We install and look after handling stations in our customers' assembly halls, and we build most of the equipment ourselves.
We need a rail-mounted load manipulator with a jointed arm, so that one person can lift heavy machine parts and guide them by hand.

1. We need 60 a year.
2. It carries 80 kg on a latched hook, up and down at up to 0.5 m/s.
3. The top of the track is 4.0 m above the floor. The hook's underside must work from 0.3 m to 1.5 m above the floor.
4. The hook reaches every point from 0.3 m to 2.9 m around the arm's first pivot. That pivot moves at least 0.8 m along the track.
5. The track fits a strip 2.6 m long and 1.1 m wide. Machines stand below, so only what hangs at the load may come under 2.8 m.
6. The whole machine, track included, weighs at most 320 kg without its load.
7. The building's hangers end in M12 T-nuts to DIN 508, for a 14 mm slot. Their places differ from hall to hall.
8. Each station has dry air at 6 bar, 400 l/min, in 10 mm tube, and 230 V single phase.
9. The load turns without limit. One hand on the grip sets direction and speed.
10. The load stays where the grip is let go, and also if the supply fails. If the load comes off, the hook must not shoot up. Returning supply moves nothing.
11. When parked, the arm keeps its fold against a 50 N push at the hook.
12. The loaded machine may run into the end of its track at 0.8 m/s.
13. It works indoors, in dust, for two shifts. Hose joints and rope ends must be reachable with the arm in place.
14. Our shop saws, turns, mills, welds and paints. Suppliers nearby do castings, forgings, sheet metal, mouldings, profiles, gears, springs, rubber and printed parts.

The designer's answer:

**What the arm has to hold**

1. **Load case.** I estimate yoke, handle and hook at 16 kg, so the lift carries (80 + 16) × 9.81 = 942 N. At 3.25 m this alone puts 3.06 kN m on the first pivot. With the arms' own weight I estimate 4.6 kN m there and 1.7 kN m at the elbow. I allow 200 N of hand force on the handle.

**Staying above the machines**

2. **Flat arms, with the lift hanging from the tip.** A 1.6 m arm that lifts by tilting would swing its tip through 1.2 m. Starting under the carriage at about 3.67 m, it would end near 2.5 m, among the machines. Two arms on vertical pivots stay level, and only ropes, hoses and handle go down.

3. **Arm lengths of 1,585 and 1,665 mm.** Straight, they reach 3,250 mm. The second arm passes under the first, 29 mm below the cabinet's lock, so the hook also comes within 80 mm of the first pivot. The elbow turns 300°, which includes both positions.

4. **Steel tubes, sized for tilt.** The first arm is 120 × 120 × 6 mm in S355. With 80 kg at full reach its bending tilts the elbow 0.14°; a 3 mm wall would give 0.26°, and a tilted elbow lets the load drift. The second arm is 100 × 100 × 3 mm, at about 56 MPa where the hose slot cuts its roof.

5. **Two rails.** In a single channel the wheel centres are 46 mm apart, so the moment would load them with 4,600 / 0.046 = 100 kN. Rails 850 mm apart, with trolleys 920 mm apart along them, bring the worst trolley to 4,600 / 2 × √(1/0.92² + 1/0.85²) = 3.7 kN, plus 0.77 kN of weight. The opposite trolley is lifted with 2.9 kN. Its middle wheels therefore stand 5 mm higher than the outer ones and run under the rail's roof.

6. **Welded carriage.** Two 80 × 50 × 8 mm cross tubes flank a 20 mm pad that carries the shoulder. I estimate 170 MPa in their inner walls. Four 42CrMo4 hangers seat on plain 20 mm shanks, so their threads take no bending. Alone, the two at the struck end would be bent with an estimated 580 MPa by a full buffer stroke. So on each rail a 50 × 12 mm steel bar is bolted to both trolleys: it holds them against pitching and passes part of the blow on to the other two hangers.

**Making 80 kg float**

7. **Air, not a winch.** A winch needs only 942 × 0.5 = 470 W. But it also needs a drive, a brake and slip rings at two endless joints. Air lifts, releases the brakes and carries the control signals through rotary unions.

8. **Cylinder of 80 bore, 25 rod and 750 stroke.** It lies in the second arm, partly in a 665 mm tail behind the elbow. Ropes round a moving block double its stroke to 1,500 mm. The rod side has 4,536 mm², which gives 227 N at the hook per bar. Payload and handle need 4.15 bar, and the regulator stops at 4.8 bar, or 1,090 N.

9. **Three 4 mm ropes.** One rope would let all that hangs on it spin and wind up the hoses. Three on a triangular yoke keep the yoke level and facing one way, and the handle turns below it. The front rope takes half, 471 N, against 140 kg for its end fitting.

10. **Shut at rest.** The lift valve sits on the cylinder, is closed unless the grip is moved, and has a check valve in its inlet. A spring-applied 5 kN rod lock faces 2 × 942 = 1.9 kN. If the load comes off, an air fuse shuts at 0.7 m/s of hook speed and trips the lock. Reset moves nothing.

**Pivots that take tilt and air**

11. **Shoulder.** Two 32014 taper roller bearings, back to back, act about 108 mm apart, so each sees 4,600 / 0.108 = 43 kN, as a nearly static load. The 70 mm 42CrMo4 spindle is bent with 137 MPa.

12. **Elbow.** Two 30210 bearings act about 88 mm apart, at 19 kN each. The 50 mm spindle sees 139 MPa.

13. **Parking brakes.** Springs push a phenolic wedge into a groove with 18° flanks with 2,500 N. At a friction of 0.35 the rim force is 2,500 × 0.35 / sin 18° = 2.8 kN. That gives about 190 N m at the shoulder and 94 N m at the elbow, or 58 and 56 N at the hook.

14. **Hoses.** Air enters through the hollow shoulder spindle. A four-passage union serves the elbow. A bent steel tube leads the hoses round the first arm's tip and, in a rubber sheath, also stops the elbow. Two coiled hoses follow the lift, and a six-passage union lets the handle turn endlessly.

15. **Handle.** The grip floats 3 mm each way on two ball bushes and works an up and a down valve. The stem hangs on a 51105 thrust bearing.

**Making, at 60 a year**

- Rails: extruded 6063-T6. One section holds T-slot, tracks and guide faces.
- Arms, stem, carriage tubes and trolley bars: sawn, drilled and milled; the carriage and stem are welded.
- Plates, yoke and gussets: laser-cut, with threads tapped afterwards. Cabinet and door: folded 1.5 mm sheet.
- Shoulder housing: cast in ductile iron for its wide flange, then turned.
- Spindles, elbow housing, hubs, wheels and sheaves: turned. Wheels and sheaves are PA6, and their bearings snap in behind a bead.
- Trolley and sheave blocks: milled aluminium.
- Bought: bearings, seals, cylinders, valves, unions, hoses, ropes and their ends, buffers, controls, hook and fasteners.

**Assembly and service**

1. Weld the carriage, hang it on its trolleys, bolt on the trolley bars, run it into the rails and fit the stops.
2. Build the shoulder on the bench and bolt it under the carriage.
3. Push the elbow up through the first arm; add the union, draw its tubes through the guide, add guide, brake and cabinet; clamp the arm under the shoulder.
4. Reeve cylinder, block and rope anchor as one unit, slide it in from the tail, fit the tip sheaves, and clamp the second arm under the elbow.
5. Hang the handle, wind the coils round the ropes and level the yoke on its eye bolts.
6. Pipe up through six 60 mm hand holes and plug them. Set the pressures and test the overspeed catch.

**Check against the brief**

- 60 a year: the shop's hours are to be worked out.
- 80 kg: to be tested. It needs 4.15 of the 4.8 bar, and friction may use the whole margin. It must be worked out, and the 4.8 bar raised if it does.
- 0.5 m/s: missed at full load, as any friction slows it. Without friction, full load needs 68 l/min × 5.15 bar absolute = 350 l/min, the lift valve's full rating. At 4.8 bar the speed would fall to about 0.44 m/s. The lift valve and the line to it must pass at least 68 × 5.8 = 394 l/min at a pressure drop that, with friction added, stays under the 4.8 − 4.15 = 0.65 bar to spare, and an air receiver behind a check valve, with its own dump valve, must feed the booster relay; the sizes are to be worked out and the speed tested, also downward with an empty hook.
- Hook height: met, 0.24 to 1.74 m for 0.3 to 1.5 m.
- Reach: met, 0.08 to 3.25 m for 0.3 to 2.9 m. Travel: met, 0.93 m for 0.8 m.
- Track: met, 2,300 × 940 mm in 2,600 × 1,100 mm. Lowest fixed part of the arms: met, 3.17 m for at least 2.8 m.
- Mass: not shown yet: the parts add up to about 286 kg, of which the track is 54 kg. That leaves 320 − 286 = 34 kg for the air receiver and larger valve; to be worked out and weighed.
- Building's hangers: met for fit, by a T-slot along the whole rail. They must also hold the rails down: an arm stretched to one side lifts the other rail with 4,600 / 0.85 − 1,530 = 3.9 kN. The widest hanger spacing that rail and slot lips bear is to be worked out.
- Air: to be tested. The lift takes up to 350 l/min, its valve's rating, which leaves 50 for the controls; with the larger valve only 6 are left during a lift, and the receiver must make up the rest. Mains is not used.
- Endless turning and one-hand control: met, as the swivel has no stop and the grip's two valves are proportional.
- Holding, supply failure and lost load: provided for; to be tested, once the hook's jump before the rod lock grips is worked out.
- 50 N when parked: to be tested. It holds 56 N at a friction of 0.35, and needs at least 0.31.
- End impact: ½ × 312 × 0.8² = 100 J, or 111 J if receiver and valve add all of those 34 kg, against 130 J for two buffers. An arm stretched to one side loads them unequally, and one alone takes 65 J: the split must be worked out, and larger buffers fitted if it is exceeded.
- Dust: to be tested, as the grip's lower ball bush is open below and needs a wiper.
- Two shifts: not shown; the life of carriage welds, ropes and wheels is to be worked out.
- Access: to be tried at the lift valve, as the piston rod lies between its ports and their hand hole; if they can't be reached, the hole must move. Hose joints at the elbow union's outlets or inside the swivel union could be reached only with the guide or the joint itself off, so both unions come with moulded-in tubes, which end at the lift valve, the front coil's connector and the controls. Two of the plugged hand holes save taking off the tail plate or the joint: one at the cylinder's rear cap and, for the rear coil's connector, one in the side wall just ahead of the rear sheaves, as the front rope runs right above that connector.

Weak spots, still open: the carriage itself has no brake. A full buffer stroke, shared evenly by four hangers, bends them with about 580 / 2 = 290 MPa. How evenly they share it is still to be calculated, and must be before release, as they hold the machine up over people. The model below doesn't have the changes named for speed and dust, and must not be released without them. An empty hook can lean about 3°, because the handle's weight is off centre. The buyer is to be asked whether that and the unbraked carriage will do. A hard swing into the elbow stop is still to be worked out and tested.

design.py (build123d, millimetres) builds the pieces and their assembly, and ends with product, the parts list, where each made piece names the folder of its shop programs. Its other words: bodies: what moves as one, the first standing still; joins: how the copies of a body hold; joints: a tree, each at 0 in the pose drawn; stops: copies that meet at the end of a range; couples: gears, screws, belts and cables; followers: pushed along until they touch; springs: their two ends; cables: drawn only; order: each copy with the way it comes from, and how far; show: about six seconds of the product at work; stands: false if it is held, hung or bolted down; mounted: what a wall, door or bench holds; carries: the load of its use; yearly: how many are made in a year; spec: the ratings, loads, sizes and flows of such a product; drives: what moves each axis; tools: tool points with their payload. Part 1 of 5:

FILE: design.py
"""Rail-hung pneumatic rope manipulator, 80 kg: carriage, two folding arms, three ropes, control handle and hook."""
import math
from functools import cache

from build123d import *

# A turned profile lists (diameter, z); a third number is a chamfer, or a radius if it is negative.
XP, XN, YP, YN, UP, DOWN = (1, 0, 0), (-1, 0, 0), (0, 1, 0), (0, -1, 0), (0, 0, 1), (0, 0, -1)
LOW, HIGH = (Align.CENTER, Align.CENTER, Align.MIN), (Align.CENTER, Align.CENTER, Align.MAX)
SIDES = (-1, 1)
PITCH = {4: 0.7, 5: 0.8, 6: 1, 8: 1.25, 10: 1.5, 12: 1.75, 16: 2}
CLEAR = {4: 4.5, 5: 5.5, 6: 6.6, 8: 9, 10: 11, 12: 13.5, 16: 17.5}
G14, G18, G14_PITCH, G18_PITCH = 13.16, 9.73, 1.337, 0.907  # ISO 228 pipe threads
SINK = 2.24  # ISO 10642 head, in screw diameters
DRILL_POINT = 118


def polar(radius, angle, z=0):
    return radius * math.cos(math.radians(angle)), radius * math.sin(math.radians(angle)), z


def plain(at, along, d, depth, **more):
    return dict(at=at, along=along, d=d, depth=depth, **more)


def reamed(at, along, d, depth):
    return plain(at, along, d - 0.2, depth, ream=d)


def tapped(at, along, m, depth, pitch=None):
    lead = pitch or PITCH[m]
    return plain(at, along, round(m - lead, 1), depth + 3 * lead, tap=m, tap_depth=depth, **({"pitch": pitch} if pitch else {}))


def sunk(at, along, m, depth):
    return plain(at, along, CLEAR[m], depth, countersink=round(SINK * m, 2))


VEE_ROOT, VEE_DEEP, VEE_FLANK = 5, 8, 18  # the brakes' grooves
VEE_SLOPE = math.tan(math.radians(VEE_FLANK))


def vee(d, z):
    """The points of a brake groove in a rim of that diameter, upward."""
    mouth = VEE_ROOT / 2 + VEE_DEEP * VEE_SLOPE
    return [(d, z - mouth), (d - 2 * VEE_DEEP, z - VEE_ROOT / 2), (d - 2 * VEE_DEEP, z + VEE_ROOT / 2), (d, z + mouth)]


# By thread, the DIN 981 nut: outside, height; its DIN 5406 tab washer: thickness, ring, over the tabs, width of the key, axis to key
NUT_SIZE = {70: (92, 12), 50: (70, 11), 25: (38, 7)}
TAB_WASHER = {70: (1.5, 85, 98, 8, 31.5), 50: (1.25, 61, 74, 6, 22.5), 25: (1.25, 32, 42, 5, 10.5)}
KEYWAY_PLAY = 0.3

# ---- Rails and trolleys
RAIL_Z, RAIL_GAUGE = 2218, 850  # heights count from the underside of the hook
RAIL_L, RAIL_W, RAIL_H, RAIL_WALL = 2300, 90, 145, 6
RAIL_SLOT, RAIL_LIP, RAIL_ROOF, RAIL_GROOVE, RAIL_CORNER = 24, 16, 82, 2.5, 1
T_SLOT, T_ROOM, T_LIP, T_DEEP, T_WALL = 14, 24, 9, 18, 5
VOID_Y, VOID_Z, VOID_R = (4, 38), (88, 136), 15
RAIL_VOID = [(VOID_Y[0], VOID_Z[0]), (VOID_Y[1], VOID_Z[0]), (VOID_Y[1], VOID_Z[1]),
             (T_ROOM / 2 + T_WALL, VOID_Z[1]), (T_ROOM / 2 + T_WALL, RAIL_H - T_DEEP - T_WALL), (VOID_Y[0], RAIL_H - T_DEEP - T_WALL)]
_out, _in, _groove = RAIL_W / 2, RAIL_W / 2 - RAIL_WALL, RAIL_W / 2 - RAIL_GROOVE
RAIL_HALF = [(_in, RAIL_ROOF), (_in, RAIL_LIP), (RAIL_SLOT / 2, RAIL_LIP), (RAIL_SLOT / 2, 0), (17, 0), (17, 8), (_in, 8), (_in, 0), (_out, 0), (_out, 8), (_groove, 8), (_groove, 13), (_out, 13),
             (_out, 129), (_groove, 129), (_groove, 135), (_out, 135), (_out, RAIL_H), (T_SLOT / 2, RAIL_H), (T_SLOT / 2, RAIL_H - T_LIP), (T_ROOM / 2, RAIL_H - T_LIP), (T_ROOM / 2, RAIL_H - T_DEEP)]
STOP_L, STOP_W, STOP_H, STOP_X, STOP_SCREWS = 50, 50, 60, 1095, (27, 42)
BUFFER_D, BUFFER_L, BUFFER_STUD, BUFFER_PLATE, BUFFER_DROP = 50, 70, 12, 3, 32  # a pair takes 130 J in 38 mm, which is 300 kg at 0.93 m/s
RAIL_HOLES = [tapped((s * (STOP_X + x), 0, RAIL_ROOF), UP, 8, 18) for s in SIDES for x in STOP_SCREWS]
STOP_HOLES = [*(plain((x, 0, 0), DOWN, CLEAR[8], STOP_H + 1) for x in STOP_SCREWS), tapped((0, 0, -BUFFER_DROP), XP, 10, BUFFER_STUD + 2.5)]
HANGER_X, HANGER_D, HANGER_SEAT = 460, 20, 12
WHEEL_D, WHEEL_W, WHEEL_Y, WHEEL_LIP, WHEEL_PITCH, WHEEL_RISE = 60, 20, 13, 5, 66, 5
AXLE_Z = RAIL_LIP + WHEEL_D / 2
AXLES = [(-WHEEL_PITCH, AXLE_Z), (0, AXLE_Z + WHEEL_RISE), (WHEEL_PITCH, AXLE_Z)]  # the middle pair takes uplift under the roof
FIN_T, FIN_X, FIN_NECK, FIN_Z, TONGUE_W, TONGUE_Z = 12, 98, 76, (30, 70), 36, -46
BLOCK_L, BLOCK_W, BLOCK_TOP, BLOCK_H, BLOCK_SCREW, POCKET_DEEP = 206, 30, -7, 48, (58, -31), 40
ROLLER_X, ROLLER_SPACER = 92, 8
BAR_T, BAR_H, BAR_SCREW = 12, 50, (92, -43)  # a bar ties the two trolleys on a rail, so that four hangers share a blow at the buffers
AXLE_SEAT, AXLE_END = WHEEL_Y + WHEEL_LIP, 32
AXLE_CLIP = AXLE_SEAT + 10
AXLE = [(0, -AXLE_END), (11.99, -AXLE_END, 0.5), (11.99, -AXLE_CLIP - 1.1), (11.5, -AXLE_CLIP - 1.1), (11.5, -AXLE_CLIP), (11.99, -AXLE_CLIP), (11.99, -AXLE_SEAT), (16.04, -AXLE_SEAT, 0.5), (16.04, FIN_T / 2),
        (20, FIN_T / 2), (20, FIN_T, 0.5), (16.04, FIN_T), (16.04, AXLE_SEAT, 0.5), (11.99, AXLE_SEAT), (11.99, AXLE_CLIP), (11.5, AXLE_CLIP), (11.5, AXLE_CLIP + 1.1), (11.99, AXLE_CLIP + 1.1), (11.99, AXLE_END, 0.5), (0, AXLE_END)]
BEAD = 0.3  # in wheels and sheaves the bearing snaps in behind a bead
WHEEL = [(27, 0), (WHEEL_D, 0, 1.5), (WHEEL_D, WHEEL_W, 1.5), (34, WHEEL_W), (32 - 2 * BEAD, WHEEL_LIP + 11), (32 - 2 * BEAD, WHEEL_LIP + 10.1), (31.91, WHEEL_LIP + 10.1), (31.91, WHEEL_LIP), (27, WHEEL_LIP)]
FIN_HOLES = [*(reamed((x, z, FIN_T), DOWN, 16, FIN_T + 3) for x, z in AXLES), *(plain((s * BLOCK_SCREW[0], BLOCK_SCREW[1], FIN_T), DOWN, 8.2, FIN_T + 1) for s in SIDES)]
BLOCK_HOLES = [tapped((0, 0, BLOCK_TOP - BLOCK_H), UP, 16, BLOCK_H + 4), *(tapped((s * ROLLER_X, 0, BLOCK_TOP), DOWN, 8, 20) for s in SIDES),
               *(plain((s * BLOCK_SCREW[0], BLOCK_W / 2, BLOCK_SCREW[1]), YN, 8.2, 12) for s in SIDES), *(tapped((s * BLOCK_SCREW[0], -BLOCK_W / 2, BLOCK_SCREW[1]), YP, 8, 12) for s in SIDES),
               *(tapped((s * BAR_SCREW[0], -BLOCK_W / 2, BAR_SCREW[1]), YP, 10, 20) for s in SIDES)]
BAR_HOLES = [plain((a * HANGER_X + b * x, -BLOCK_W / 2 - BAR_T, z), YP, d, BAR_T + 1) for (x, z), d in ((BAR_SCREW, CLEAR[10]), (BLOCK_SCREW, CLEAR[8])) for a in SIDES for b in SIDES]  # the second four clear the trolley screws' ends
TRAVEL = STOP_X - BUFFER_L - HANGER_X - FIN_X

# ---- Carriage
FRAME_Z, FRAME_H, FRAME_WALL, FRAME_R = 2033, 50, 4, 6
SIDE_L, CROSS_W, CROSS_X = 980, 80, 152
CROSS_WALL, CROSS_R = 8, 12  # hot-finished tube, whose inner wall takes the shoulder's moment from the pad
CROSS_L, DECK_Z = RAIL_GAUGE + FRAME_H, FRAME_Z + FRAME_H
GUSSET_T, GUSSET_W, GUSSET_KNEE, GUSSET_H = 6, 184, 55, 102
PAD_T, PAD_L, PAD_W = 20, 2 * CROSS_X - CROSS_W, 290
FLANGE_BOLTS = [polar(110, a)[:2] for a in (45, 90, 135, 225, 270, 315)]
SIDE_HOLES = [hole for s in SIDES for hole in (plain((s * HANGER_X, 0, FRAME_H), DOWN, HANGER_D, FRAME_WALL + 1), plain((s * HANGER_X, 0, 0), UP, 16.5, FRAME_WALL + 1))]
# A hanger's shank sits in the trolley block and in the tube's roof, so its threads take no bending; z = 0 under the block
HANGER_FOOT, HANGER_SHANK, HANGER_FLATS, HANGER_FLATS_Z = FRAME_Z + FRAME_WALL - RAIL_Z - BLOCK_TOP + BLOCK_H, HANGER_D - 0.15, 17, (-48, -32)
HANGER_THREADS = [(16, PITCH[16], HANGER_FOOT - 36, HANGER_FOOT - 3), (16, PITCH[16], HANGER_SEAT + 3, HANGER_SEAT + 32)]
HANGER = [(0, HANGER_THREADS[0][2]), (16, HANGER_THREADS[0][2], 1.5), (16, HANGER_THREADS[0][3]), (13, HANGER_THREADS[0][3]), (13, HANGER_FOOT), (HANGER_SHANK, HANGER_FOOT, 0.3),
          (HANGER_SHANK, HANGER_SEAT, 0.3), (13, HANGER_SEAT), (13, HANGER_THREADS[1][2]), (16, HANGER_THREADS[1][2]), (16, HANGER_THREADS[1][3], 1.5), (0, HANGER_THREADS[1][3])]
PAD_HOLES = [tapped((x, y, 0), UP, 16, PAD_T + 5) for x, y in FLANGE_BOLTS]

# ---- Shoulder
ARM1_Z, ARM1, ARM1_WALL, ARM1_R, ARM1_TAIL, ARM1_TIP, ARM1_CAP = 1813, 120, 6, 8, -230, 1690, 3
ARM1_TOP = ARM1_Z + ARM1
CLAMP1, CLAMP1_T, CLAMP1_R, TIE1, TIE1_L = 170, 15, 12, 68, 170
TIES1 = [(a * TIE1, b * TIE1) for a in SIDES for b in SIDES]
SPINDLE1_Z = ARM1_TOP + CLAMP1_T
HUB_D, HUB_Z, HUB_TOP, FLANGE_D, FLANGE_T = 142, 21, 163, 270, 22  # heights over the spindle's flange face
FLANGE_TOP = DECK_Z - SPINDLE1_Z
CONE1_Z, CUP1_Z, T32014, SPINDLE1_TOP, SPINDLE1_PILOT, BRAKE1_RISE = 35, 120, 25, 160, 8, 62
SEAT_FILLET = 1.4  # at the foot of both bearing seats, inside the cones' corners
SPINDLE1_SCREWS = [polar(55, 22.5 + 45 * k)[:2] for k in range(8)]
CAP_SCREWS, CAP_T, UNION_SCREW = [polar(63, 45 + 90 * k)[:2] for k in range(4)], 6, 19
CUP1_SEAT, CUP2_SEAT = 109.96, 89.96  # P7
SHOULDER_HOUSING = [(CUP1_SEAT, HUB_Z, 1), (HUB_D, HUB_Z, 2), *vee(HUB_D, BRAKE1_RISE), (HUB_D, FLANGE_TOP - FLANGE_T, -5), (FLANGE_D, FLANGE_TOP - FLANGE_T, 2), (FLANGE_D, FLANGE_TOP, 1), (HUB_D, FLANGE_TOP), (HUB_D, HUB_TOP, 1),
                    (CUP1_SEAT, HUB_TOP, 1), (CUP1_SEAT, CUP1_Z), (98, CUP1_Z), (98, CONE1_Z + T32014), (CUP1_SEAT, CONE1_Z + T32014)]
SHOULDER_HOUSING_HOLES = [*(plain((x, y, FLANGE_TOP), DOWN, CLEAR[16], FLANGE_T + 1) for x, y in FLANGE_BOLTS), *(tapped((x, y, HUB_TOP), DOWN, 5, 12) for x, y in CAP_SCREWS)]
SPINDLE1_THREAD = (70, 2, CUP1_Z + T32014 - 2, SPINDLE1_TOP)  # diameter, pitch, from, to: for a DIN 981 KM14 nut
SHOULDER_SPINDLE = [(11.8, -SPINDLE1_PILOT), (49.9, -SPINDLE1_PILOT, 1), (49.9, 0), (150, 0, 1), (150, 8), (128, 18), (90, 18, -2), (90, CONE1_Z - 3), (87, CONE1_Z), (70.02, CONE1_Z, -SEAT_FILLET),
                    (70.02, SPINDLE1_THREAD[2] - 4), (67, SPINDLE1_THREAD[2] - 4), (67, SPINDLE1_THREAD[2]), (70, SPINDLE1_THREAD[2]), (70, SPINDLE1_TOP, 1.5), (11.8, SPINDLE1_TOP)]
SHOULDER_SPINDLE_HOLES = [*(tapped((x, y, 0), UP, 12, 22) for x, y in SPINDLE1_SCREWS)]
SPINDLE1_PORTS = [(-SPINDLE1_PILOT, 12), (SPINDLE1_TOP, -14)]  # G1/4: face, depth
SPACER1_Z = CONE1_Z + T32014
SPACER1_L = CUP1_Z - SPACER1_Z  # spacer and brake drum are faced to suit their pair of bearings
BEARING_SPACER = [(70.3, 0, 0.5), (80, 0, 0.5), (80, SPACER1_L, 0.5), (70.3, SPACER1_L, 0.5)]
SHOULDER_CAP = [(24, 0), (100, 0), (100, -3), (109.8, -3, 0.5), (109.8, 0), (HUB_D, 0), (HUB_D, CAP_T, 1), (24, CAP_T)]
SHOULDER_CAP_HOLES = [*(plain((x, y, CAP_T), DOWN, CLEAR[5], CAP_T + 1) for x, y in CAP_SCREWS), *(tapped((s * UNION_SCREW, 0, CAP_T), DOWN, 4, CAP_T + 2) for s in SIDES)]
SHOULDER_PLATE_HOLES = [plain((0, 0, CLAMP1_T), DOWN, 50, CLAMP1_T + 1), *(sunk((x, y, 0), UP, 12, CLAMP1_T + 1) for x, y in SPINDLE1_SCREWS), *(tapped((x, y, 0), UP, 12, CLAMP1_T + 4) for x, y in TIES1)]

# ---- Parking brakes, one size for both joints: springs drive a wedge into a V-groove, and air draws it out
BRAKE_BORE, BRAKE_E, BRAKE_L, BRAKE_TG, BRAKE_ROD, BRAKE_WH, BRAKE_PORT = 63, 75.5, 64, 56.5, 16, 8, 16  # flange as ISO 21287
BRAKE_FORCE, BRAKE_GAP, VEE_BITE = 2500, 2, 5.5
BRAKE_SCREWS = [(a * BRAKE_TG / 2, b * BRAKE_TG / 2) for a in SIDES for b in SIDES]
SHOE_D, SHOE_L, SHOE_STUD, WEDGE_L = 24, 19.5, 13, 11  # the shoe slides in a hole, which keeps the drag off the rod
WEDGE_TIP, SHOE_THREAD = VEE_ROOT + 2 * (VEE_DEEP - VEE_BITE) * VEE_SLOPE, (10, PITCH[10], -SHOE_STUD, -2.5)
BRAKE_SHOE = [(0, -SHOE_STUD), (10, -SHOE_STUD, 1), (10, SHOE_THREAD[3]), (7.7, SHOE_THREAD[3]), (7.7, 0), (SHOE_D, 0, 0.5), (SHOE_D, SHOE_L, 0.5), (0, SHOE_L)]
BRAKE1_Z, BRAKE2_Z = SPINDLE1_Z + BRAKE1_RISE, ARM1_Z + 40
BRAKE_BRACKET_W, BRAKE_BRACKET_T, BRAKE_BRACKET_Z, BRAKE_STEP = 80, 18, (-BRAKE1_RISE - 13, 40), 8  # the step sits on the shoulder plate's edge
BRAKE_LEDGE, BRAKE1_X = SPINDLE1_Z - BRAKE1_Z, BRAKE_STEP - BRAKE_BRACKET_T - CLAMP1 / 2
BRAKE_BRACKET_HOLES = [plain((0, 0, 0), UP, SHOE_D + 0.3, BRAKE_BRACKET_T + 1), *(tapped((x, y, 0), UP, 6, 10) for x, y in BRAKE_SCREWS)]

# ---- Elbow
ELBOW_X, ELBOW_ANGLE = 1585, -97
ARM2_Z, ARM2, ARM2_WALL, ARM2_R, ARM2_TAIL, ARM2_TIP, TAIL_T = 1646, 100, 3, 6, -665, 1835, 10
CLAMP2, CLAMP2_T, CLAMP2_R, TIE2 = (230, 174), 15, 15, (100, 72)
TIES2 = [(a * TIE2[0], b * TIE2[1]) for a in SIDES for b in SIDES]
BELL_Z = ARM2_Z + ARM2 / 2 + CLAMP2_T
BELL_D, BELL_ROOM, BELL_ROOF, BELL_OPEN = 128, 86, 55, 5
BELL_SCREWS = [polar(53.5, a)[:2] for a in (186, 222, 258, 294, 354)]
BOSS_D, BOSS_BODY, BOSS_FLANGE, BOSS_TOP = 120, 100, 18, 136  # heights over the first arm's underside
CONE2_Z, CUP2_Z, T30210, SPINDLE2_TOP = -6, 62, 21.75, 97
_rise = ARM1_Z - BELL_Z
SPINDLE2_THREAD = (50, 1.5, _rise + CUP2_Z + 20, _rise + SPINDLE2_TOP)  # for a DIN 981 KM10 nut
ELBOW_SPINDLE = [(BELL_ROOM, 0, 1), (BELL_D, 0, 1), (BELL_D, 36, -60), (104, 72, -20), (70, 82), (70, _rise + CONE2_Z - 3), (67, _rise + CONE2_Z), (50.02, _rise + CONE2_Z, -SEAT_FILLET),
                 (50.02, SPINDLE2_THREAD[2] - 3), (47.5, SPINDLE2_THREAD[2] - 3), (47.5, SPINDLE2_THREAD[2]), (50, SPINDLE2_THREAD[2]), (50, SPINDLE2_THREAD[3], 1.2), (0, SPINDLE2_THREAD[3]), (0, BELL_ROOF), (BELL_ROOM, BELL_ROOF)]
GUIDE_LOW, GUIDE_LUG_T, GUIDE_LUG_W, GUIDE_SCREW = 22, 15, 80, (16, -49, 37.5)
LUG_EARS, LUG_MOUTH, LUG_PLAY = (120, 19), 36, 0.3  # the guide is the elbow's stop: its lug's ears bear on the bell's cut wall, so the two screws take no shear
ELBOW_SPINDLE_HOLES = [tapped((x, y, 0), UP, 10, 18) for x, y in BELL_SCREWS]
BELL_WALL_HOLES = [plain((s * GUIDE_SCREW[0], -BELL_D / 2, GUIDE_SCREW[2]), YP, CLEAR[8], 28, counterbore=14, counterbore_depth=BELL_D / 2 + GUIDE_SCREW[1]) for s in SIDES]
GUIDE_LUG_HOLES = [tapped((s * GUIDE_SCREW[0], -BELL_ROOM / 2, GUIDE_LUG_T / 2), YP, 8, 18) for s in SIDES]
BOSS_THREAD = (BOSS_BODY, 2, ARM1 + 4, BOSS_TOP)
DRUM_D, DRUM_BORE, DRUM_Z, DRUM_L = 72, 72.4, CONE2_Z + 20, CUP2_Z + 1.75 - CONE2_Z - 20
DRUM_RINGS, DRUM_GROOVE, DRUM_VEE = (56, 22), 77, BRAKE2_Z - ARM1_Z - DRUM_Z  # two O-rings keep grease off the brake
ELBOW_HOUSING = [(CUP2_SEAT, -BOSS_FLANGE, 1), (BOSS_D, -BOSS_FLANGE, -4), (BOSS_D, 0, 0.5), (BOSS_BODY, 0), (BOSS_BODY, ARM1), (97, ARM1), (97, ARM1 + 4), (BOSS_BODY, ARM1 + 4), (BOSS_BODY, BOSS_TOP, 1.5),
                 (90.4, BOSS_TOP, 0.5), (90.4, CUP2_Z + 21), (CUP2_SEAT, CUP2_Z + 20), (CUP2_SEAT, CUP2_Z), (DRUM_BORE, CUP2_Z, 1),
                 *[p for z in DRUM_RINGS for p in ((DRUM_BORE, z + 2), (DRUM_GROOVE, z + 2), (DRUM_GROOVE, z - 2), (DRUM_BORE, z - 2))], (DRUM_BORE, CONE2_Z + T30210, 1), (CUP2_SEAT, CONE2_Z + T30210)]
BOSS_DOWEL, BOSS_WINDOW, BOSS_WINDOW_Z, BOSS_NOTCH = -55.5, (32, 14), 106, 8  # the notch in the rim keys the union
ELBOW_HOUSING_HOLES = [reamed((BOSS_DOWEL, 0, 0), DOWN, 5, 10), plain((0, BOSS_BODY / 2, BRAKE2_Z - ARM1_Z), YN, SHOE_D + 0.3, 20)]
BRAKE_DRUM = [(49.99, 0, 1), (58, 0), (58, 2.5), (DRUM_D, 2.5, 1.5), *vee(DRUM_D, DRUM_VEE), (DRUM_D, DRUM_L - 2.5, 1.5), (58, DRUM_L - 2.5), (58, DRUM_L), (49.99, DRUM_L, 1)]
LID_H, LID_ROOF, LID_SCREW_Z, LID_HOLE = 24, 20, 8, 57
LID_THREAD = (BOSS_BODY, 2, 0, LID_ROOF - 4)
ELBOW_LID = [(BOSS_BODY, 0), (BOSS_D, 0, 0.5), (BOSS_D, LID_H, -4), (LID_HOLE, LID_H, 0.5), (LID_HOLE, LID_ROOF), (101, LID_ROOF), (101, LID_ROOF - 4), (BOSS_BODY, LID_ROOF - 4)]
ELBOW_LID_HOLES = [plain((BOSS_D / 2, 0, 10), XN, 6, 4.5), tapped((0, BOSS_D / 2, LID_SCREW_Z), YN, 5, 13)]  # for a hook spanner, and for the screw that locks it
GUIDE_D, GUIDE_WALL, GUIDE_ENDS, GUIDE_OUT, GUIDE_R = 32, 5, (18, 26), 162, (110, 60)  # the upper bend is as tight as the tube bears
SHEATH_D, SHEATH_END = 40, 14  # rubber over the guide: it buffers the stop, and its free end turns the union's body
HEAD_D, HEAD_PORT, HEAD_TOP, HEAD_CAP, PORT_ANGLE, HEAD_PLUGS = 56, 170, 193, 38, 28, (161, 178)  # the union, over the first arm's underside
UNION_FOOT, UNION_FOOT_Z, UNION_STEM, UNION_SOCKETS = 90, 99, 24, {8: -7, 7: 7}  # tube, and its socket's place across the window
GUIDE_H = ARM1_Z + HEAD_PORT - BELL_Z - GUIDE_LOW
FOOT_H, FOOT_BORE, FOOT_SPIGOT, SPIGOT_HOLE, PLUG_HOLE = 45, 44, 50, 50.6, 32
GUIDE_FOOT = [(FOOT_BORE, -4, 0.5), (FOOT_SPIGOT, -4, 0.5), (FOOT_SPIGOT, 0), (HEAD_D, 0), (HEAD_D, FOOT_H, -3), (0, FOOT_H), (0, FOOT_H - 3), (FOOT_BORE, FOOT_H - 3)]
GUIDE_FOOT_HOLES = [plain((0, HEAD_D / 2, GUIDE_LOW), YN, GUIDE_D + 0.2, 20), plain(polar(HEAD_D / 2, PORT_ANGLE, 10), polar(-1, PORT_ANGLE), 8, 8)]
FOOT_NOTCH, FOOT_NOTCH_H, FOOT_NOTCH_ANGLE = 28, 16, -40
HOSE_SLOT, HOSE_SLOT_Y, HOSE_SLOT_X = 26, -30.5, (45, 110)
ELBOW_STRAP_HOLES = [plain((x, y, 0), UP, CLEAR[12], CLAMP2_T + 1) for x, y in TIES2]
ELBOW_PLATE_HOLES = [*ELBOW_STRAP_HOLES, *(sunk((x, y, 0), UP, 10, CLAMP2_T + 1) for x, y in BELL_SCREWS)]
SLEEVE_D, SLEEVE_WALL, SLEEVE_L = 22, 4.5, ARM2 - 1.5  # shorter than the arm is high, so that the plates bite

# ---- Cabinet: x to the right, y up, z out from its back
CABINET_X, CABINET_Z, CABINET_W, CABINET_H, CABINET_DEEP = 340, ARM1_Z + 10, 330, 190, 124.5
DOOR_DEEP, DOOR_GAP, DOOR_H, SHEET_T, SHEET_R = 70, 1, CABINET_H + 0.6, 1.5, 1.5
HINGE_D, HINGE_L, HINGE_Y = 10, 50, 59
SADDLE_X, SADDLE_L, SADDLE_T, SADDLE_R, SADDLE_LEGS, SADDLE_PLAY = 292, 146, 4, 6, (115, 50), 2
HOSE_HOLE, HOSE_HOLE_AT = 40, (SADDLE_X - CABINET_X, 45)
CABINET_SCREWS = [(HOSE_HOLE_AT[0] + a * 52, HOSE_HOLE_AT[1] + b * 30) for a in SIDES for b in SIDES]
BACKPLATE, BACKPLATE_T, VALVE_FOOT = (310, 170), 5, 3.5
# A quarter-turn lock in the door's underside hooks round the finger of a tab in the cabinet
LOCK_X, LOCK_Z, LOCK_HOLE, LOCK_L, LOCK_SQUARE, LOCK_CAM_T, LOCK_HOOK, LOCK_TURN = -95, 140, 16.3, 14, 7, 3, (25, 31), 90
LOCK_T, LOCK_TAB, LOCK_FINGER, LOCK_REACH = 5, (24, 6), (8, 22), 24.5
# Air units on the backplate: place, turn, half the distance of the two screws, height of the port face, ports (x, y, tube)
UNITS = {"Filter regulator": ((-130, 0), 0, 70, 46, {"in": (10, 30, 10), "out": (-10, 30, 8), "pilot": (10, 10, 4)}),
         "Selector valve": ((-75, -15), 90, 26, 40, {"empty": (-5.5, 13, 4), "load": (5.5, 13, 4), "out": (0, 0, 4), "set": (0, -13, 3)}),
         "Brake valve": ((-5, -15), 90, 26, 40, {"in": (-5.5, 13, 4), "on": (5.5, 13, 3), "shoulder": (-5.5, 0, 4), "elbow": (5.5, 0, 4), "set": (0, -13, 3)}),
         "Booster relay": ((46, 42), 0, 30, 50, {"in": (-12, -12, 8), "out": (-12, 12, 8), "pilot": (12, 12, 4)}),
         "Tube terminal": ((100, 42), 0, 34, 30, {"bundle": (0, 19, 7), "air": (-6.5, 4, 3), "load": (6.5, -8, 3), "brake": (-6.5, -20, 3)}),
         "Empty regulator": ((70, -42), 0, 35, 42, {"in": (-12, -12, 4), "out": (0, -12, 4), "on": (12, -12, 4)}),
         "Load regulator": ((125, -42), 0, 35, 42, {"in": (-12, -12, 4), "out": (0, -12, 4), "on": (12, -12, 4)})}
STUB_L = 10
UNIT_SCREWS = [(x + polar(s * half, turn + 90)[0], y + polar(s * half, turn + 90)[1]) for (x, y), turn, half, *_ in UNITS.values() for s in SIDES]
BACKPLATE_HOLES = [tapped((x, y, BACKPLATE_T), DOWN, 4, BACKPLATE_T + 2) for x, y in UNIT_SCREWS]
BRAKE_HOSES_X, INLET_HOLE, TUBE_HOLE = (BRAKE1_X - BRAKE_PORT, ELBOW_X - 75), 30, 10
HAND_HOLE, HAND_HOLES1 = 60, [(0, 65), (ELBOW_X - 95, 78)]  # in the far wall, at the sockets of the spindle and the elbow union
FIRST_ARM_HOLES = [plain((0, 0, ARM1), DOWN, INLET_HOLE, 8), *(plain((x, ARM1 / 2, z), YN, HAND_HOLE, 8) for x, z in HAND_HOLES1), plain((ELBOW_X + BOSS_DOWEL, 0, 0), UP, 5.1, 8),
                   plain((SADDLE_X, -ARM1 / 2, CABINET_Z + HOSE_HOLE_AT[1] - ARM1_Z), YP, HOSE_HOLE, 8), *(tapped((CABINET_X + x, -ARM1 / 2, CABINET_Z + y - ARM1_Z), YP, 6, 8) for x, y in CABINET_SCREWS),
                   plain((ELBOW_X, ARM1 / 2, BRAKE2_Z - ARM1_Z), YN, SHOE_D + 1, 8), *(tapped((ELBOW_X + x, ARM1 / 2, BRAKE2_Z - ARM1_Z + y), YN, 6, 8) for x, y in BRAKE_SCREWS),
                   *(plain((x, ARM1 / 2, BRAKE2_Z - ARM1_Z), YN, TUBE_HOLE, 8) for x in BRAKE_HOSES_X)]

# ---- Lift, along the second arm from the elbow axis
ROPE_D, ROPE_X, ROPE_Y = 4, (1773, 1557), 34
LIFT_UP, LIFT_DOWN = 100, 1400
SHEAVE_W, SHEAVE_PITCH_R, SHEAVE_D, BLOCK_SHEAVE_PITCH_R, BLOCK_SHEAVE_D, GROOVE_R, GROOVE_FLANK = 16, 67, 142, 40, 88, 2.5, 20
SHEAVE_Z = BLOCK_SHEAVE_PITCH_R - SHEAVE_PITCH_R
PIN_X = [x - SHEAVE_PITCH_R for x in ROPE_X]
ROPES = [(ROPE_X[0], 0), (ROPE_X[1], -ROPE_Y), (ROPE_X[1], ROPE_Y)]
INNER = ARM2 / 2 - ARM2_WALL  # EN 10219 tube with its seam on top: all that slides in it stays 1.5 mm inside this
SHEAVE_SLOT, SLOT_BEHIND, SLOT_AHEAD, HUB_SLOT, SLOT_R = 24, 75, 92, (26, 92), 5.5  # a rope may lean 29 degrees outward before it meets the slot's end
FLOOR_SLOTS = [*((x - SHEAVE_PITCH_R + (SLOT_AHEAD - SLOT_BEHIND) / 2, y, SLOT_AHEAD + SLOT_BEHIND, SHEAVE_SLOT) for x, y in ROPES), *((x, 0, *HUB_SLOT) for x in PIN_X)]
CYLINDER_BORE, STROKE, CYLINDER_ROD, CYLINDER_CAP_D, CYLINDER_CAP, CYLINDER_BARREL = 80, (LIFT_UP + LIFT_DOWN) / 2, 25, 89, 35, 86
CYLINDER_L, ROD_LOCK_L, CYLINDER_WH, ROD_STUD, CORNER = STROKE + 108, 90, 90, 40, 37  # hoses pass the cylinder in the tube's upper corners
CYLINDER_X, CYLINDER_SCREWS = ARM2_TAIL + TAIL_T, [polar(33, 45 + 90 * k)[:2] for k in range(4)]
MANIFOLD_X = CYLINDER_X + CYLINDER_L + ROD_LOCK_L  # the rod lock's front face, which has the ports of cylinder and lock
SHOULDER_OUT = CYLINDER_L + ROD_LOCK_L + CYLINDER_WH + LIFT_UP / 2  # the rod's shoulder from the cylinder's rear face
# Valves on that face: corners, length, screws, and ports (place, outward way, tube)
VALVES = {"Lift valve": (((15, -8), (41, 22)), 50, [(21, 16), (35, -2)], {"in": ((32, 13, 50), UP, 8), "bundle": ((26, -8, 40), YN, 7), "run": ((24, 22, 12), YP, 3)}),
          "Overspeed valve": (((-22, 16), (8, 38)), 30, [(-16, 22), (2, 22)], {"sense": ((-7, 31, 30), UP, 4), "run": ((8, 33, 12), XP, 3)})}
VALVE_GRIP = 30
FORK_BACK, FORK_ROOT, FORK_NOSE, FORK_W, FORK_H, PRONG, FORK_R = -110, -52, 22, 86, 48, (9, 25), 8
FORK_X = CYLINDER_X + SHOULDER_OUT + 10 - FORK_BACK
GLIDE_L, GLIDE_W, GLIDE_X, GLIDE_SCREW, GLIDE_PLAY, GLIDE_FLOOR = 50, 20, -81, 14, 1.5, 12
GLIDE_H, GLIDE_Y = INNER - GLIDE_PLAY - FORK_H / 2, INNER - GLIDE_PLAY - GLIDE_W / 2
FORK_HOLES = [tapped((FORK_BACK, 0, 0), XP, 20, 33, 1.5), reamed((0, PRONG[1], 0), YN, 17, 2 * PRONG[1] + 3),
              *(tapped((GLIDE_X + a * GLIDE_SCREW, b * GLIDE_Y, c * FORK_H / 2), (0, 0, -c), 5, 11) for a in SIDES for b in SIDES for c in SIDES)]
GLIDE_COUNTERBORE, GLIDE_CHAMFER = 10, 2.5
# Two conduits take the control bundles past the block. They also tie the anchor to the cylinder, so the lift is reeved on the bench and slides in as one.
CONDUIT_D, CONDUIT_WALL, CONDUIT_SEAT, HOSE_LANE, LANE_H = 10, 1, 14, 17, 11
HOLDER, HOLDER_BAY, HOLDER_SPINE, HOLDER_SCREW = (90, 50, 20), (12, 70), 14, 80
ANCHOR_X, ANCHOR, ANCHOR_ROPE_Z, ANCHOR_SCREW = 1340, (50, 85, 25), 8, (35, 30)  # the studs lie in line with the ropes
CONDUIT_X = (MANIFOLD_X + HOLDER[0] - CONDUIT_SEAT, ANCHOR_X + CONDUIT_SEAT)


def conduit_holes(x, along, depth):
    return [plain((x, s * HOSE_LANE, LANE_H), along, d, deep) for s in SIDES for d, deep in ((CONDUIT_D - 2 * CONDUIT_WALL, depth + 1), (CONDUIT_D + 0.1, CONDUIT_SEAT))]


HOLDER_HOLES = [*conduit_holes(HOLDER[0], XN, HOLDER[0] - HOLDER_BAY[1]), *(plain((0, s * HOSE_LANE, LANE_H), XP, CLEAR[5], HOLDER_BAY[0] + 1) for s in SIDES), tapped((HOLDER_SCREW, 0, 0), UP, 8, HOLDER[2] + 3)]
ANCHOR_HOLES = [*(tapped((0, y, ANCHOR_ROPE_Z), XP, 8, 22) for _, y in ROPES), *(tapped((ANCHOR_SCREW[0], s * ANCHOR_SCREW[1], 0), UP, 8, 15) for s in SIDES), *conduit_holes(0, XP, ANCHOR[0])]
FLOOR_SCREWS = [(MANIFOLD_X + HOLDER_SCREW, 0), *((ANCHOR_X + ANCHOR_SCREW[0], s * ANCHOR_SCREW[1]) for s in SIDES)]
# Place, wall and height: at the valves, where ropes and studs are inspected, at the cylinder's rear cap, and ahead of the rear sheaves for the rear connector
HAND_HOLES2 = ((MANIFOLD_X + 45, -1, 0), (ANCHOR_X - 40, -1, 0), (CYLINDER_X + 41, 1, 13), (ROPE_X[1] + 35, 1, -10))
TERMINAL_STUD, TERMINAL_SHANK = 36, 26
EYE_Z, EYE_R, EYE_WIRE, EYE_STUD, THIMBLE_R, FERRULE_Z = 21, 10, 6, 26, 6, (56, 74)  # at the yoke each rope swings in an eye bolt, whose nuts level it
CONNECTOR_X, CONNECTOR_Y, CONNECTOR_DROP, CONNECTOR_BLOCK, BRANCH_Z, BRANCH_L = (1815, 1530), (25, 0), (32, 52), (26, 62), (-18, -44), 55
ACCESS_X, ACCESS_Y, ACCESS_D = (1795, 1365), -22, 36
COVER_T, COVER_R, COVER_FLANGE, COVER_SCREW = 2, 2, (70, 36), (1805, 26)
ARM2_END = ARM2_TIP - COVER_T - COVER_R
TOOLING_HOLE = (0, 30)  # under the clamp plates
PIN_D, PIN_SCREW = 12, 15
PIN_L = ARM2 + 3  # the pin's chamfer stands clear of the far wall
SECOND_ARM_HOLES = [plain((*TOOLING_HOLE, ARM2 / 2), DOWN, 8, ARM2 + 1), *(reamed((x, -ARM2 / 2, SHEAVE_Z), YP, PIN_D, ARM2 + 3) for x in PIN_X), *(tapped((x + PIN_SCREW, -ARM2 / 2, SHEAVE_Z), YP, 4, 6) for x in PIN_X),
                    *(plain((x, ACCESS_Y, ARM2 / 2), DOWN, ACCESS_D, 6) for x in ACCESS_X), *(tapped((x, 0, -ARM2 / 2), UP, 16, 7, 1) for x in CONNECTOR_X),
                    *(tapped((COVER_SCREW[0], s * COVER_SCREW[1], -ARM2 / 2), UP, 4, 6) for s in SIDES), *(plain((x, y, -ARM2 / 2), UP, CLEAR[8], 6) for x, y in FLOOR_SCREWS),
                    *(plain((x, s * ARM2 / 2, z), (0, -s, 0), HAND_HOLE, 6) for x, s, z in HAND_HOLES2)]
TAIL_VENT, TAIL_DOWELS = 22, [(s * 42, 3 - INNER) for s in SIDES]  # two dowels rest on the tube's floor and centre the cylinder
SHEAVE_PIN = [(0, -3), (40, -3, 1), (40, 0), (PIN_D - 0.04, 0), (PIN_D - 0.04, PIN_L, 1.5), (0, PIN_L)]
SHEAVE_PIN_HOLES = [plain((PIN_SCREW, 0, -3), UP, CLEAR[4], 4)]
SHEAVE_SEAT, HUB_COLLAR, HUB_END, HUB_BORE, HUB_SCREW = 16.98, 23, INNER - 2, PIN_D + 0.2, -17


def clip_groove(z):
    """The points of a DIN 471 groove that starts at z, upward."""
    return [(SHEAVE_SEAT, z), (16.2, z), (16.2, z + 1.1), (SHEAVE_SEAT, z + 1.1)]


BLOCK_PIN = [(0, -44), (SHEAVE_SEAT, -44, 0.8), *clip_groove(-ROPE_Y - 7.1), *clip_groove(ROPE_Y + 6), (SHEAVE_SEAT, 44, 0.8), (0, 44)]
# The tip sheaves are clipped on hollow hubs, which go up into the arm with them; a set screw locks each hub on its pin, in line with the ropes
FRONT_HUB = [(HUB_BORE, -HUB_END, 0.5), (SHEAVE_SEAT, -HUB_END, 0.8), (SHEAVE_SEAT, 6 - ROPE_Y), (HUB_COLLAR, 6 - ROPE_Y, 0.5), (HUB_COLLAR, -6), (SHEAVE_SEAT, -6), *clip_groove(6), (SHEAVE_SEAT, HUB_END, 0.8), (HUB_BORE, HUB_END, 0.5)]
REAR_HUB = [(HUB_BORE, -HUB_END, 0.5), (SHEAVE_SEAT, -HUB_END, 0.8), *clip_groove(-ROPE_Y - 7.1), (SHEAVE_SEAT, 6 - ROPE_Y), (HUB_COLLAR, 6 - ROPE_Y),
            (HUB_COLLAR, ROPE_Y - 6), (SHEAVE_SEAT, ROPE_Y - 6), *clip_groove(ROPE_Y + 6), (SHEAVE_SEAT, HUB_END, 0.8), (HUB_BORE, HUB_END, 0.5)]
HUB_HOLES = [tapped((0, HUB_COLLAR / 2, HUB_SCREW), YN, 5, 8)]
HUB_HALF = PRONG[0] - 0.3  # half a block sheave's bearing and one washer
SHEAVE_WASHER = [(17.2, 0, 0.3), (HUB_COLLAR, 0, 0.3), (HUB_COLLAR, HUB_HALF - 6, 0.3), (17.2, HUB_HALF - 6, 0.3)]


def sheave_profile(outside, pitch_r):
    """A rim with a flared rope groove, and a seat between a lip and a bead for a 6203 bearing."""
    apex = pitch_r - ROPE_D / 2 - GROOVE_R * (1 / math.sin(math.radians(GROOVE_FLANK)) - 1)
    mouth, half = (outside / 2 - apex) * math.tan(math.radians(GROOVE_FLANK)), SHEAVE_W / 2
    return [(35, -half), (outside, -half, 1), (outside, -mouth), (2 * apex, 0, -GROOVE_R), (outside, mouth), (outside, half, 1), (40.6, half), (40 - 2 * BEAD, 6.8), (40 - 2 * BEAD, 6.1), (39.91, 6.1), (39.91, -6), (35, -6)]


TIP_SHEAVE, BLOCK_SHEAVE = sheave_profile(SHEAVE_D, SHEAVE_PITCH_R), sheave_profile(BLOCK_SHEAVE_D, BLOCK_SHEAVE_PITCH_R)

# ---- Yoke and handle, from the stem's axis on the yoke's top face
STEM_X, YOKE_Z, YOKE_T = sum(ROPE_X) / 2, 1020, 12
YOKE_ROPES = [(x - STEM_X, y) for x, y in ROPES]
COIL_R, COIL_HOSE, COIL_SOCKET, COIL_FOOT_H, COIL_NECK = 51, 18, 6, 20, 520
COIL_FEET = [(s * 78, -44) for s in (1, -1)]
# Coils: hand, angle of the first full turn's start, its height over the yoke, and the pitch of each turn from there down
COILS = {"Front coil": (-1, -60, 477, [39] * 8 + [37, 30, 24, 24]), "Rear coil": (1, -90, 471, [39] * 8 + [35, 26, 22, 22])}
YOKE_RIM, YOKE_EAR, YOKE_HOLE = 60, 20, 34
SWIVEL_SCREWS, SWIVEL_UNION_SCREWS = [polar(45, 45 + 90 * k)[:2] for k in range(4)], [polar(27.5, 90 + 120 * k)[:2] for k in range(3)]
YOKE_HOLES = [*(tapped((x, y, 0), DOWN, 8, YOKE_T + 3) for x, y in SWIVEL_SCREWS), *(tapped((x, y, 0), DOWN, 12, YOKE_T + 4) for x, y in COIL_FEET), *(plain((x, y, 0), DOWN, 8.2, YOKE_T + 1) for x, y in YOKE_ROPES)]
SWIVEL_FLANGE, SWIVEL_TOP, THRUST_Z, SHAFT_TOP, UNION_Z, UNION_H = 10, 30, 20, 42, 46, 78  # the nut stands clear of the housing, under the union's skirt
SWIVEL_HOUSING = [(47, 0, 0.5), (112, 0, 0.5), (112, SWIVEL_FLANGE, -4), (66, SWIVEL_FLANGE, -2), (66, SWIVEL_TOP, 0.5), (43, SWIVEL_TOP, 0.5), (43, THRUST_Z), (28, THRUST_Z), (28, 14), (40, 14), (40, 12), (47, 12)]
SWIVEL_HOUSING_HOLES = [*(sunk((x, y, SWIVEL_FLANGE), DOWN, 8, SWIVEL_FLANGE + 1) for x, y in SWIVEL_SCREWS), *(tapped((x, y, SWIVEL_TOP), DOWN, 4, 10) for x, y in SWIVEL_UNION_SCREWS)]
STEM_D, STEM_WALL, STEM_TOP, STEM_END = 42.4, 3.2, -45, -857  # DN 32 pipe
SWIVEL_THREAD = (25, 1.5, THRUST_Z + 10, SHAFT_TOP)  # for a DIN 981 KM5 nut
SWIVEL_SHAFT = [(14.5, STEM_TOP - 20, 1), (35.2, STEM_TOP - 20, 1), (35.2, STEM_TOP), (52, STEM_TOP, 2), (52, -YOKE_T - 1.5, 1), (31, -YOKE_T - 1.5), (31, 0), (25.01, 0), (25.01, 13), (24.99, 14), (24.99, SWIVEL_THREAD[2] - 2.5),
                (22.7, SWIVEL_THREAD[2] - 2.5), (22.7, SWIVEL_THREAD[2]), (25, SWIVEL_THREAD[2]), (25, SHAFT_TOP, 1.2), (14.5, SHAFT_TOP)]
SWIVEL_PORT = (SHAFT_TOP, -14)  # M16 x 1.5: face, depth
BOW_D, BOW_WALL, BOW_X, BOW_Y, BOW_Z, BOW_R, BOW_ENDS = 25, 2, 134, 45, (-158, -760), 75, (-58, -46)
CLAMP_T, CLAMP_EAR, CLAMP_EAR_T, CLAMP_RING, CLAMP_GAP, CLAMP_SCREW, LUG_D, LUG_L, CLAMP_R = 20, 40, 14, 58, 0.5, 34, 40, 22, 6.5
LUG_BORE = BOW_D + 0.5
CLAMP_HOLES = [*(tapped((s * CLAMP_SCREW, CLAMP_GAP, 0), YP, 6, 16) for s in SIDES), tapped((LUG_L / 2 - CLAMP_EAR, BOW_Y, -LUG_D / 2), UP, 6, 10)]
CLAMP_CAP_HOLES = [plain((s * CLAMP_SCREW, CLAMP_GAP, 0), YP, CLEAR[6], CLAMP_EAR_T + 1) for s in SIDES]
BOW_SPIGOT = BOW_D - 2 * BOW_WALL - 0.5
BOW_PLUG = [(0, -20), (BOW_SPIGOT, -20, 1), (BOW_SPIGOT, 0), (BOW_D, 0), (BOW_D, 4, 0.5), (0, 4)]
BOW_PLUG_HOLES = [tapped((0, 0, 4), DOWN, 10, 27)]
GRIP_X, GRIP_D, GRIP_WALL, GRIP_FLOAT, GRIP_TOP, GRIP_ROD, GRIP_ROD_TOP = -190, 30, 3, 3, -232, 12, -135
GRIP_FOOT_D, GRIP_FOOT_H, GRIP_FOOT_FLAT = 38, 24, 17
GRIP_FOOT_TOP = BOW_Z[1] + GRIP_FOOT_H / 2
GRIP_BOTTOM = GRIP_FOOT_TOP + GRIP_FLOAT + 0.5
STRUT_D, STRUT_L, STRUT_IN = 22, BOW_ENDS[1] - GRIP_X - GRIP_FOOT_FLAT, 30
STRUT_THREAD = (10, 1.5, STRUT_L + 2.5, STRUT_L + 12.5)
GRIP_STRUT = [(0, -STRUT_IN), (BOW_SPIGOT, -STRUT_IN, 1), (BOW_SPIGOT, 0), (STRUT_D, 0), (STRUT_D, STRUT_L, 2), (7.7, STRUT_L), (7.7, STRUT_THREAD[2]), (10, STRUT_THREAD[2]), (10, STRUT_THREAD[3], 1), (0, STRUT_THREAD[3])]
GRIP_FOOT = [(0, -GRIP_FOOT_H), (GRIP_FOOT_D, -GRIP_FOOT_H, -4), (GRIP_FOOT_D, 0, 1), (0, 0)]
GRIP_FOOT_HOLES = [sunk((0, 0, -GRIP_FOOT_H), UP, 6, GRIP_FOOT_H + 1), tapped((GRIP_FOOT_FLAT, 0, -GRIP_FOOT_H / 2), XN, 10, 15)]
GRIP_ROD_HOLES = [tapped((0, 0, 0), UP, 6, 14)]
BALL_BUSH, GRIP_BUSH_L = (21, 30), 45  # the grip runs on two linear ball bushes, so a push on it does not make it stick
SLIDER_D, SLIDER_H, SLIDER_IN, STRIKER_Z, STRIKER_IN, GRIP_SEAT, GRIP_PIN, GRIP_BORE = 32, 42.5, 20, 8, 6.5, 24.5, 8, 13
GRIP_PINS = (GRIP_BOTTOM + GRIP_BUSH_L - GRIP_PIN, GRIP_TOP - GRIP_PIN)
GRIP_HOLES = [reamed((0, 0, 0), UP, GRIP_SEAT, GRIP_BUSH_L + 3), reamed((0, 0, GRIP_TOP - GRIP_BOTTOM), DOWN, GRIP_SEAT, SLIDER_IN + 3), *(plain((0, -GRIP_D / 2, z - GRIP_BOTTOM), YP, 3, 5) for z in GRIP_PINS)]
BALL_SEAT = BALL_BUSH[0] - 0.02
GRIP_BUSH = [(BALL_SEAT, 0, 0.5), (GRIP_SEAT + 0.05, 0), (GRIP_SEAT + 0.05, GRIP_BUSH_L, 1), (GRIP_BORE, GRIP_BUSH_L, 0.5), (GRIP_BORE, BALL_BUSH[1]), (BALL_SEAT, BALL_BUSH[1])]
GRIP_SLIDER = [(GRIP_BORE, -SLIDER_IN, 0.5), (GRIP_SEAT + 0.05, -SLIDER_IN, 1), (GRIP_SEAT + 0.05, 0), (SLIDER_D, 0), (SLIDER_D, SLIDER_H, 1), (BALL_SEAT, SLIDER_H, 0.5), (BALL_SEAT, SLIDER_H - BALL_BUSH[1]), (GRIP_BORE, SLIDER_H - BALL_BUSH[1])]
GRIP_BUSH_HOLES = [plain((0, -GRIP_SEAT / 2, GRIP_BUSH_L - GRIP_PIN), YP, 3, 8)]
GRIP_SLIDER_HOLES = [reamed((-SLIDER_D / 2, 0, STRIKER_Z), XP, 6, SLIDER_D / 2 - 2.5), plain((0, -GRIP_SEAT / 2, -GRIP_PIN), YP, 3, 8)]
SPRING_WIRE, SPRING_D, SPRING_FITTED, SPRING_FREE, SPRING_TURNS = 2, 18, 30, 38, 6
SENSOR_D, SENSOR_BORE, SENSOR_Z, SENSOR_FLAT, SENSOR_SCREWS, SENSOR_SLOT, SENSOR_SEAM, SENSOR_LOCK = 50, 36.5, (-282, -145), 23.5, (-169, -227), 6.6, -243, (-40, -152)
SENSOR_THREAD = (38, 1.5, SENSOR_Z[1] - 15, SENSOR_Z[1])
SENSOR_BODY = [(SENSOR_BORE, SENSOR_Z[0], 0.5), (SENSOR_D, SENSOR_Z[0], 4), (SENSOR_D, SENSOR_SEAM - 1), (SENSOR_D - 2, SENSOR_SEAM - 1), (SENSOR_D - 2, SENSOR_SEAM), (SENSOR_D, SENSOR_SEAM),
               (SENSOR_D, SENSOR_Z[1], 0.5), (38, SENSOR_Z[1]), (38, SENSOR_THREAD[2]), (39, SENSOR_THREAD[2]), (39, SENSOR_THREAD[2] - 3), (SENSOR_BORE, SENSOR_THREAD[2] - 3)]

SENSOR_BODY_HOLES = [*(tapped((0, SENSOR_FLAT, z), YN, 4, 8) for z in SENSOR_SCREWS), plain((SENSOR_D / 2, 0, SENSOR_SCREWS[1]), XN, 6, 8), tapped(polar(SENSOR_D / 2, *SENSOR_LOCK), polar(-1, SENSOR_LOCK[0]), 5, 9)]
SENSOR_CAP_H, SENSOR_CAP_THREAD = 22, (38, 1.5, -12, -2.5)
SENSOR_CAP = [(GRIP_ROD + 0.1, -12, 0.5), (38, -12, 1.2), (38, -2.5), (35.5, -2.5), (35.5, 0), (66, 0, 2), (66, SENSOR_CAP_H, -8), (PLUG_HOLE, SENSOR_CAP_H, 0.5), (PLUG_HOLE, SENSOR_CAP_H - 9), (GRIP_ROD + 0.1, SENSOR_CAP_H - 9)]
SENSOR_CAP_HOLES = [plain(polar(33, SENSOR_LOCK[0], 9), polar(-1, SENSOR_LOCK[0]), 8, 6)]  # for a hook spanner
VALVE_PLATE_T, VALVE_PLATE_X, VALVE_PLATE_Z, VALVE_X, VALVE_BODY, VALVE_LIFT, VALVE_SCREWS = 4, (-54, 10), (-270, -150), -38, (20, 32, 26), 11.5, (7, 19)  # from the grip's axis
SENSOR_PORTS = {"Up": {"on": 7, "in": 13, "out": 19}, "Down": {"in": 7, "out": 19}}
STRIKER_LEVEL, DEAD_BAND = GRIP_TOP + STRIKER_Z, 1  # the spring collar is set so that the grip floats in the middle
BRACKET_T, BRACKET_R, BRACKET_END, BRACKET_SCREW, BRACKET_Z, BRACKET_BAR, BRACKET_STEP = 5, 7.5, -228, (-28, -160), (-217, -139), (-178, -146), 30
BRACKET_FRONT = [(8, BRACKET_Z[0]), (8, -200), (28, BRACKET_Z[1])]
BRACKET_Y, BRACKET_X = BOW_Y + SENSOR_FLAT + VALVE_PLATE_T, BOW_ENDS[0] - 4
VALVE_PLATE_HOLES = [tapped((*BRACKET_SCREW, 0), UP, 4, VALVE_PLATE_T + 2)]
BOX, BOX_DEEP, BOX_WALL, BOX_R, BOX_H, BOX_Z, BOX_PLUG = 60, 80, 2, 4, 178, -422, 3
BOXES = {"Left": (59, 20), "Right": (-112, 38)}
BOX_ARM, BOX_ARM_Y, BOX_PAD, BOX_PAD_T, BOX_SCREW, BOX_HOSE = 30, 34, (36, 64), 4, (-9, 24), 24
BOX_ARM_X = (BOXES["Right"][0] + BOX / 2 + BOX_PAD_T, BOXES["Left"][0] - BOX / 2 - BOX_PAD_T)
BUTTON_HOLE, BUTTON_PUSH = 22.3, 4  # IEC 60947-5-1
BUTTONS = {"Load button": ("Right", 55), "Empty button": ("Right", 0), "Brake button": ("Right", -55), "Stop button": ("Left", 47), "Reset button": ("Left", -2), "Indicator": ("Left", -32), "Trim knob": ("Left", -65)}
BOX_PAD_HOLES = [tapped((BOX_SCREW[0], s * BOX_SCREW[1], 0), UP, 4, BOX_PAD_T + 2) for s in SIDES]


def box_holes(which):
    """Buttons in front; the hose hole and two screws toward the stem; across from those, holes for the driver, which also let the valves exhaust."""
    x, y = BOXES[which]
    s = -1 if x > 0 else 1
    screws = [(BOX_ARM_Y + BOX_SCREW[0] - y, b * BOX_SCREW[1]) for b in SIDES]
    return [*(plain((0, BOX_DEEP / 2, z), YN, BUTTON_HOLE, 4) for box, z in BUTTONS.values() if box == which), plain((s * BOX / 2, BOX_ARM_Y - y, 0), (-s, 0, 0), BOX_HOSE, 4),
            *(plain((s * BOX / 2, v, z), (-s, 0, 0), CLEAR[4], 4) for v, z in screws), *(plain((-s * BOX / 2, v, z), (s, 0, 0), 8, 4) for v, z in screws)]


ADAPTER_Z, ADAPTER_H, ADAPTER_PIN, HOOK_PIN, ADAPTER_SLOT, ADAPTER_SLOT_TOP = -825, 70, -15.5, -56, 12, -36
HOOK_ADAPTER = [(0, -ADAPTER_H), (46, -ADAPTER_H, 4), (46, -42), (56, -24), (56, -3), (64, -3), (64, 4, 1), (STEM_D + 0.6, 4, 1), (STEM_D + 0.6, STEM_END - ADAPTER_Z), (0, STEM_END - ADAPTER_Z)]
CLEVIS_D, CLEVIS_HOLE, CLEVIS_END = 12, 12.2, 5.5  # ISO 2341 B, each with a washer and a split pin
CLEVIS_PINS = {"Adapter pin": (ADAPTER_PIN, 60, 50, -3), "Hook pin": (HOOK_PIN, 50, 40, -39)}  # height, length; the adapter across its flats there, and their top
HOOK_ADAPTER_HOLES = [plain((-flats / 2, 0, z), XP, CLEVIS_HOLE, flats + 1) for z, _, flats, _ in CLEVIS_PINS.values()]
SENSOR_HOSE_Z, STEM_PORT = -177, 18
STEM_HOLES = [plain((-STEM_D / 2, 0, ADAPTER_Z + ADAPTER_PIN), XP, CLEVIS_HOLE, STEM_D + 1), plain((0, STEM_D / 2, BOX_Z), YN, STEM_PORT, 8), plain((-STEM_D / 2, 0, SENSOR_HOSE_Z), XP, TUBE_HOLE, 6)]
HOOK_PATH = [(0, -40, 4.5), (-5, -53, 8), (-21, -70, 9), (-34, -92, 11), (-29, -116, 12), (-4, -127.5, 11.5), (22, -121, 10), (35, -104, 7.5), (37, -87, 4.5)]  # y, z, radius
LATCH_AT, LATCH_L, LATCH_ANGLE = (13, -56), 38, -63


# ---- Features
def half_section(profile):
    with BuildSketch(Plane.XZ) as section:
        Polygon(*[(d / 2, z) for d, z, *_ in profile], align=None)
        for d, z, *edge in profile:
            if edge:
                corner = section.vertices().sort_by_distance((d / 2, z, 0))[0]
                chamfer(corner, edge[0]) if edge[0] > 0 else fillet(corner, -edge[0])
    return section.sketch


def drill(holes):
    """Drilled, reamed, tapped, counterbored and countersunk holes; threads at their major diameter."""
    for h in holes:
        r, deep = h.get("ream", h["d"]) / 2, h["depth"]
        point = r / math.tan(math.radians(DRILL_POINT / 2)) if h["d"] <= 26 else 0
        wall = [(h["tap"] / 2, -1), (h["tap"] / 2, h["tap_depth"]), (r, h["tap_depth"])] if "tap" in h else [(r, -1)]
        if "counterbore" in h:
            wall = [(h["counterbore"] / 2, -1), (h["counterbore"] / 2, h["counterbore_depth"]), (r, h["counterbore_depth"])]
        if "countersink" in h:
            wall = [(h["countersink"] / 2 + 1, -1), (r, h["countersink"] / 2 - r)]
        with BuildPart(mode=Mode.PRIVATE) as tool:
            revolve(half_section([(2 * a, z) for a, z in [(0, -1), *wall, (r, deep), (0, deep + point)]]), Axis.Z)
        add(on(h["at"], h["along"]) * tool.part, mode=Mode.SUBTRACT)


def on(point, axis, x=None):
    return Location(Plane(point, x_dir=x, z_dir=axis))


def turned(profile, holes=()):
    with BuildPart() as piece:
        revolve(half_section(profile), Axis.Z)
        drill(holes)
    return piece.part


def box_section(plane, w, h, wall, r):
    with BuildSketch(plane) as section:
        RectangleRounded(w, h, r)
        RectangleRounded(w - 2 * wall, h - 2 * wall, r - wall, mode=Mode.SUBTRACT)
    return section.sketch


def ring(outside, bore, length):
    with BuildPart() as piece:
        Cylinder(outside / 2, length, align=LOW)
        Cylinder(bore / 2, length, align=LOW, mode=Mode.SUBTRACT)
    return piece.part


def keyway(thread):
    """The slot for a tab washer's key, on its floor; it runs out at the end of the thread."""
    d, _, start, end = thread
    *_, width, key = TAB_WASHER[d]
    with BuildSketch(Plane((key - KEYWAY_PLAY, 0, (start + end) / 2), YP, XP)) as slot:
        SlotCenterToCenter(end - start, width + KEYWAY_PLAY, rotation=90)
    return slot.sketch


def bend_section(plane, centre, r, t, start):
    """A quarter ring: the section of a right-angled bend, from the angle start."""
    with BuildSketch(plane) as section:
        with Locations(centre):
            Circle(r + t)
            Circle(r, mode=Mode.SUBTRACT)
            Rectangle(r + t + 1, r + t + 1, rotation=start, align=(Align.MIN, Align.MIN), mode=Mode.INTERSECT)
    return section.sketch
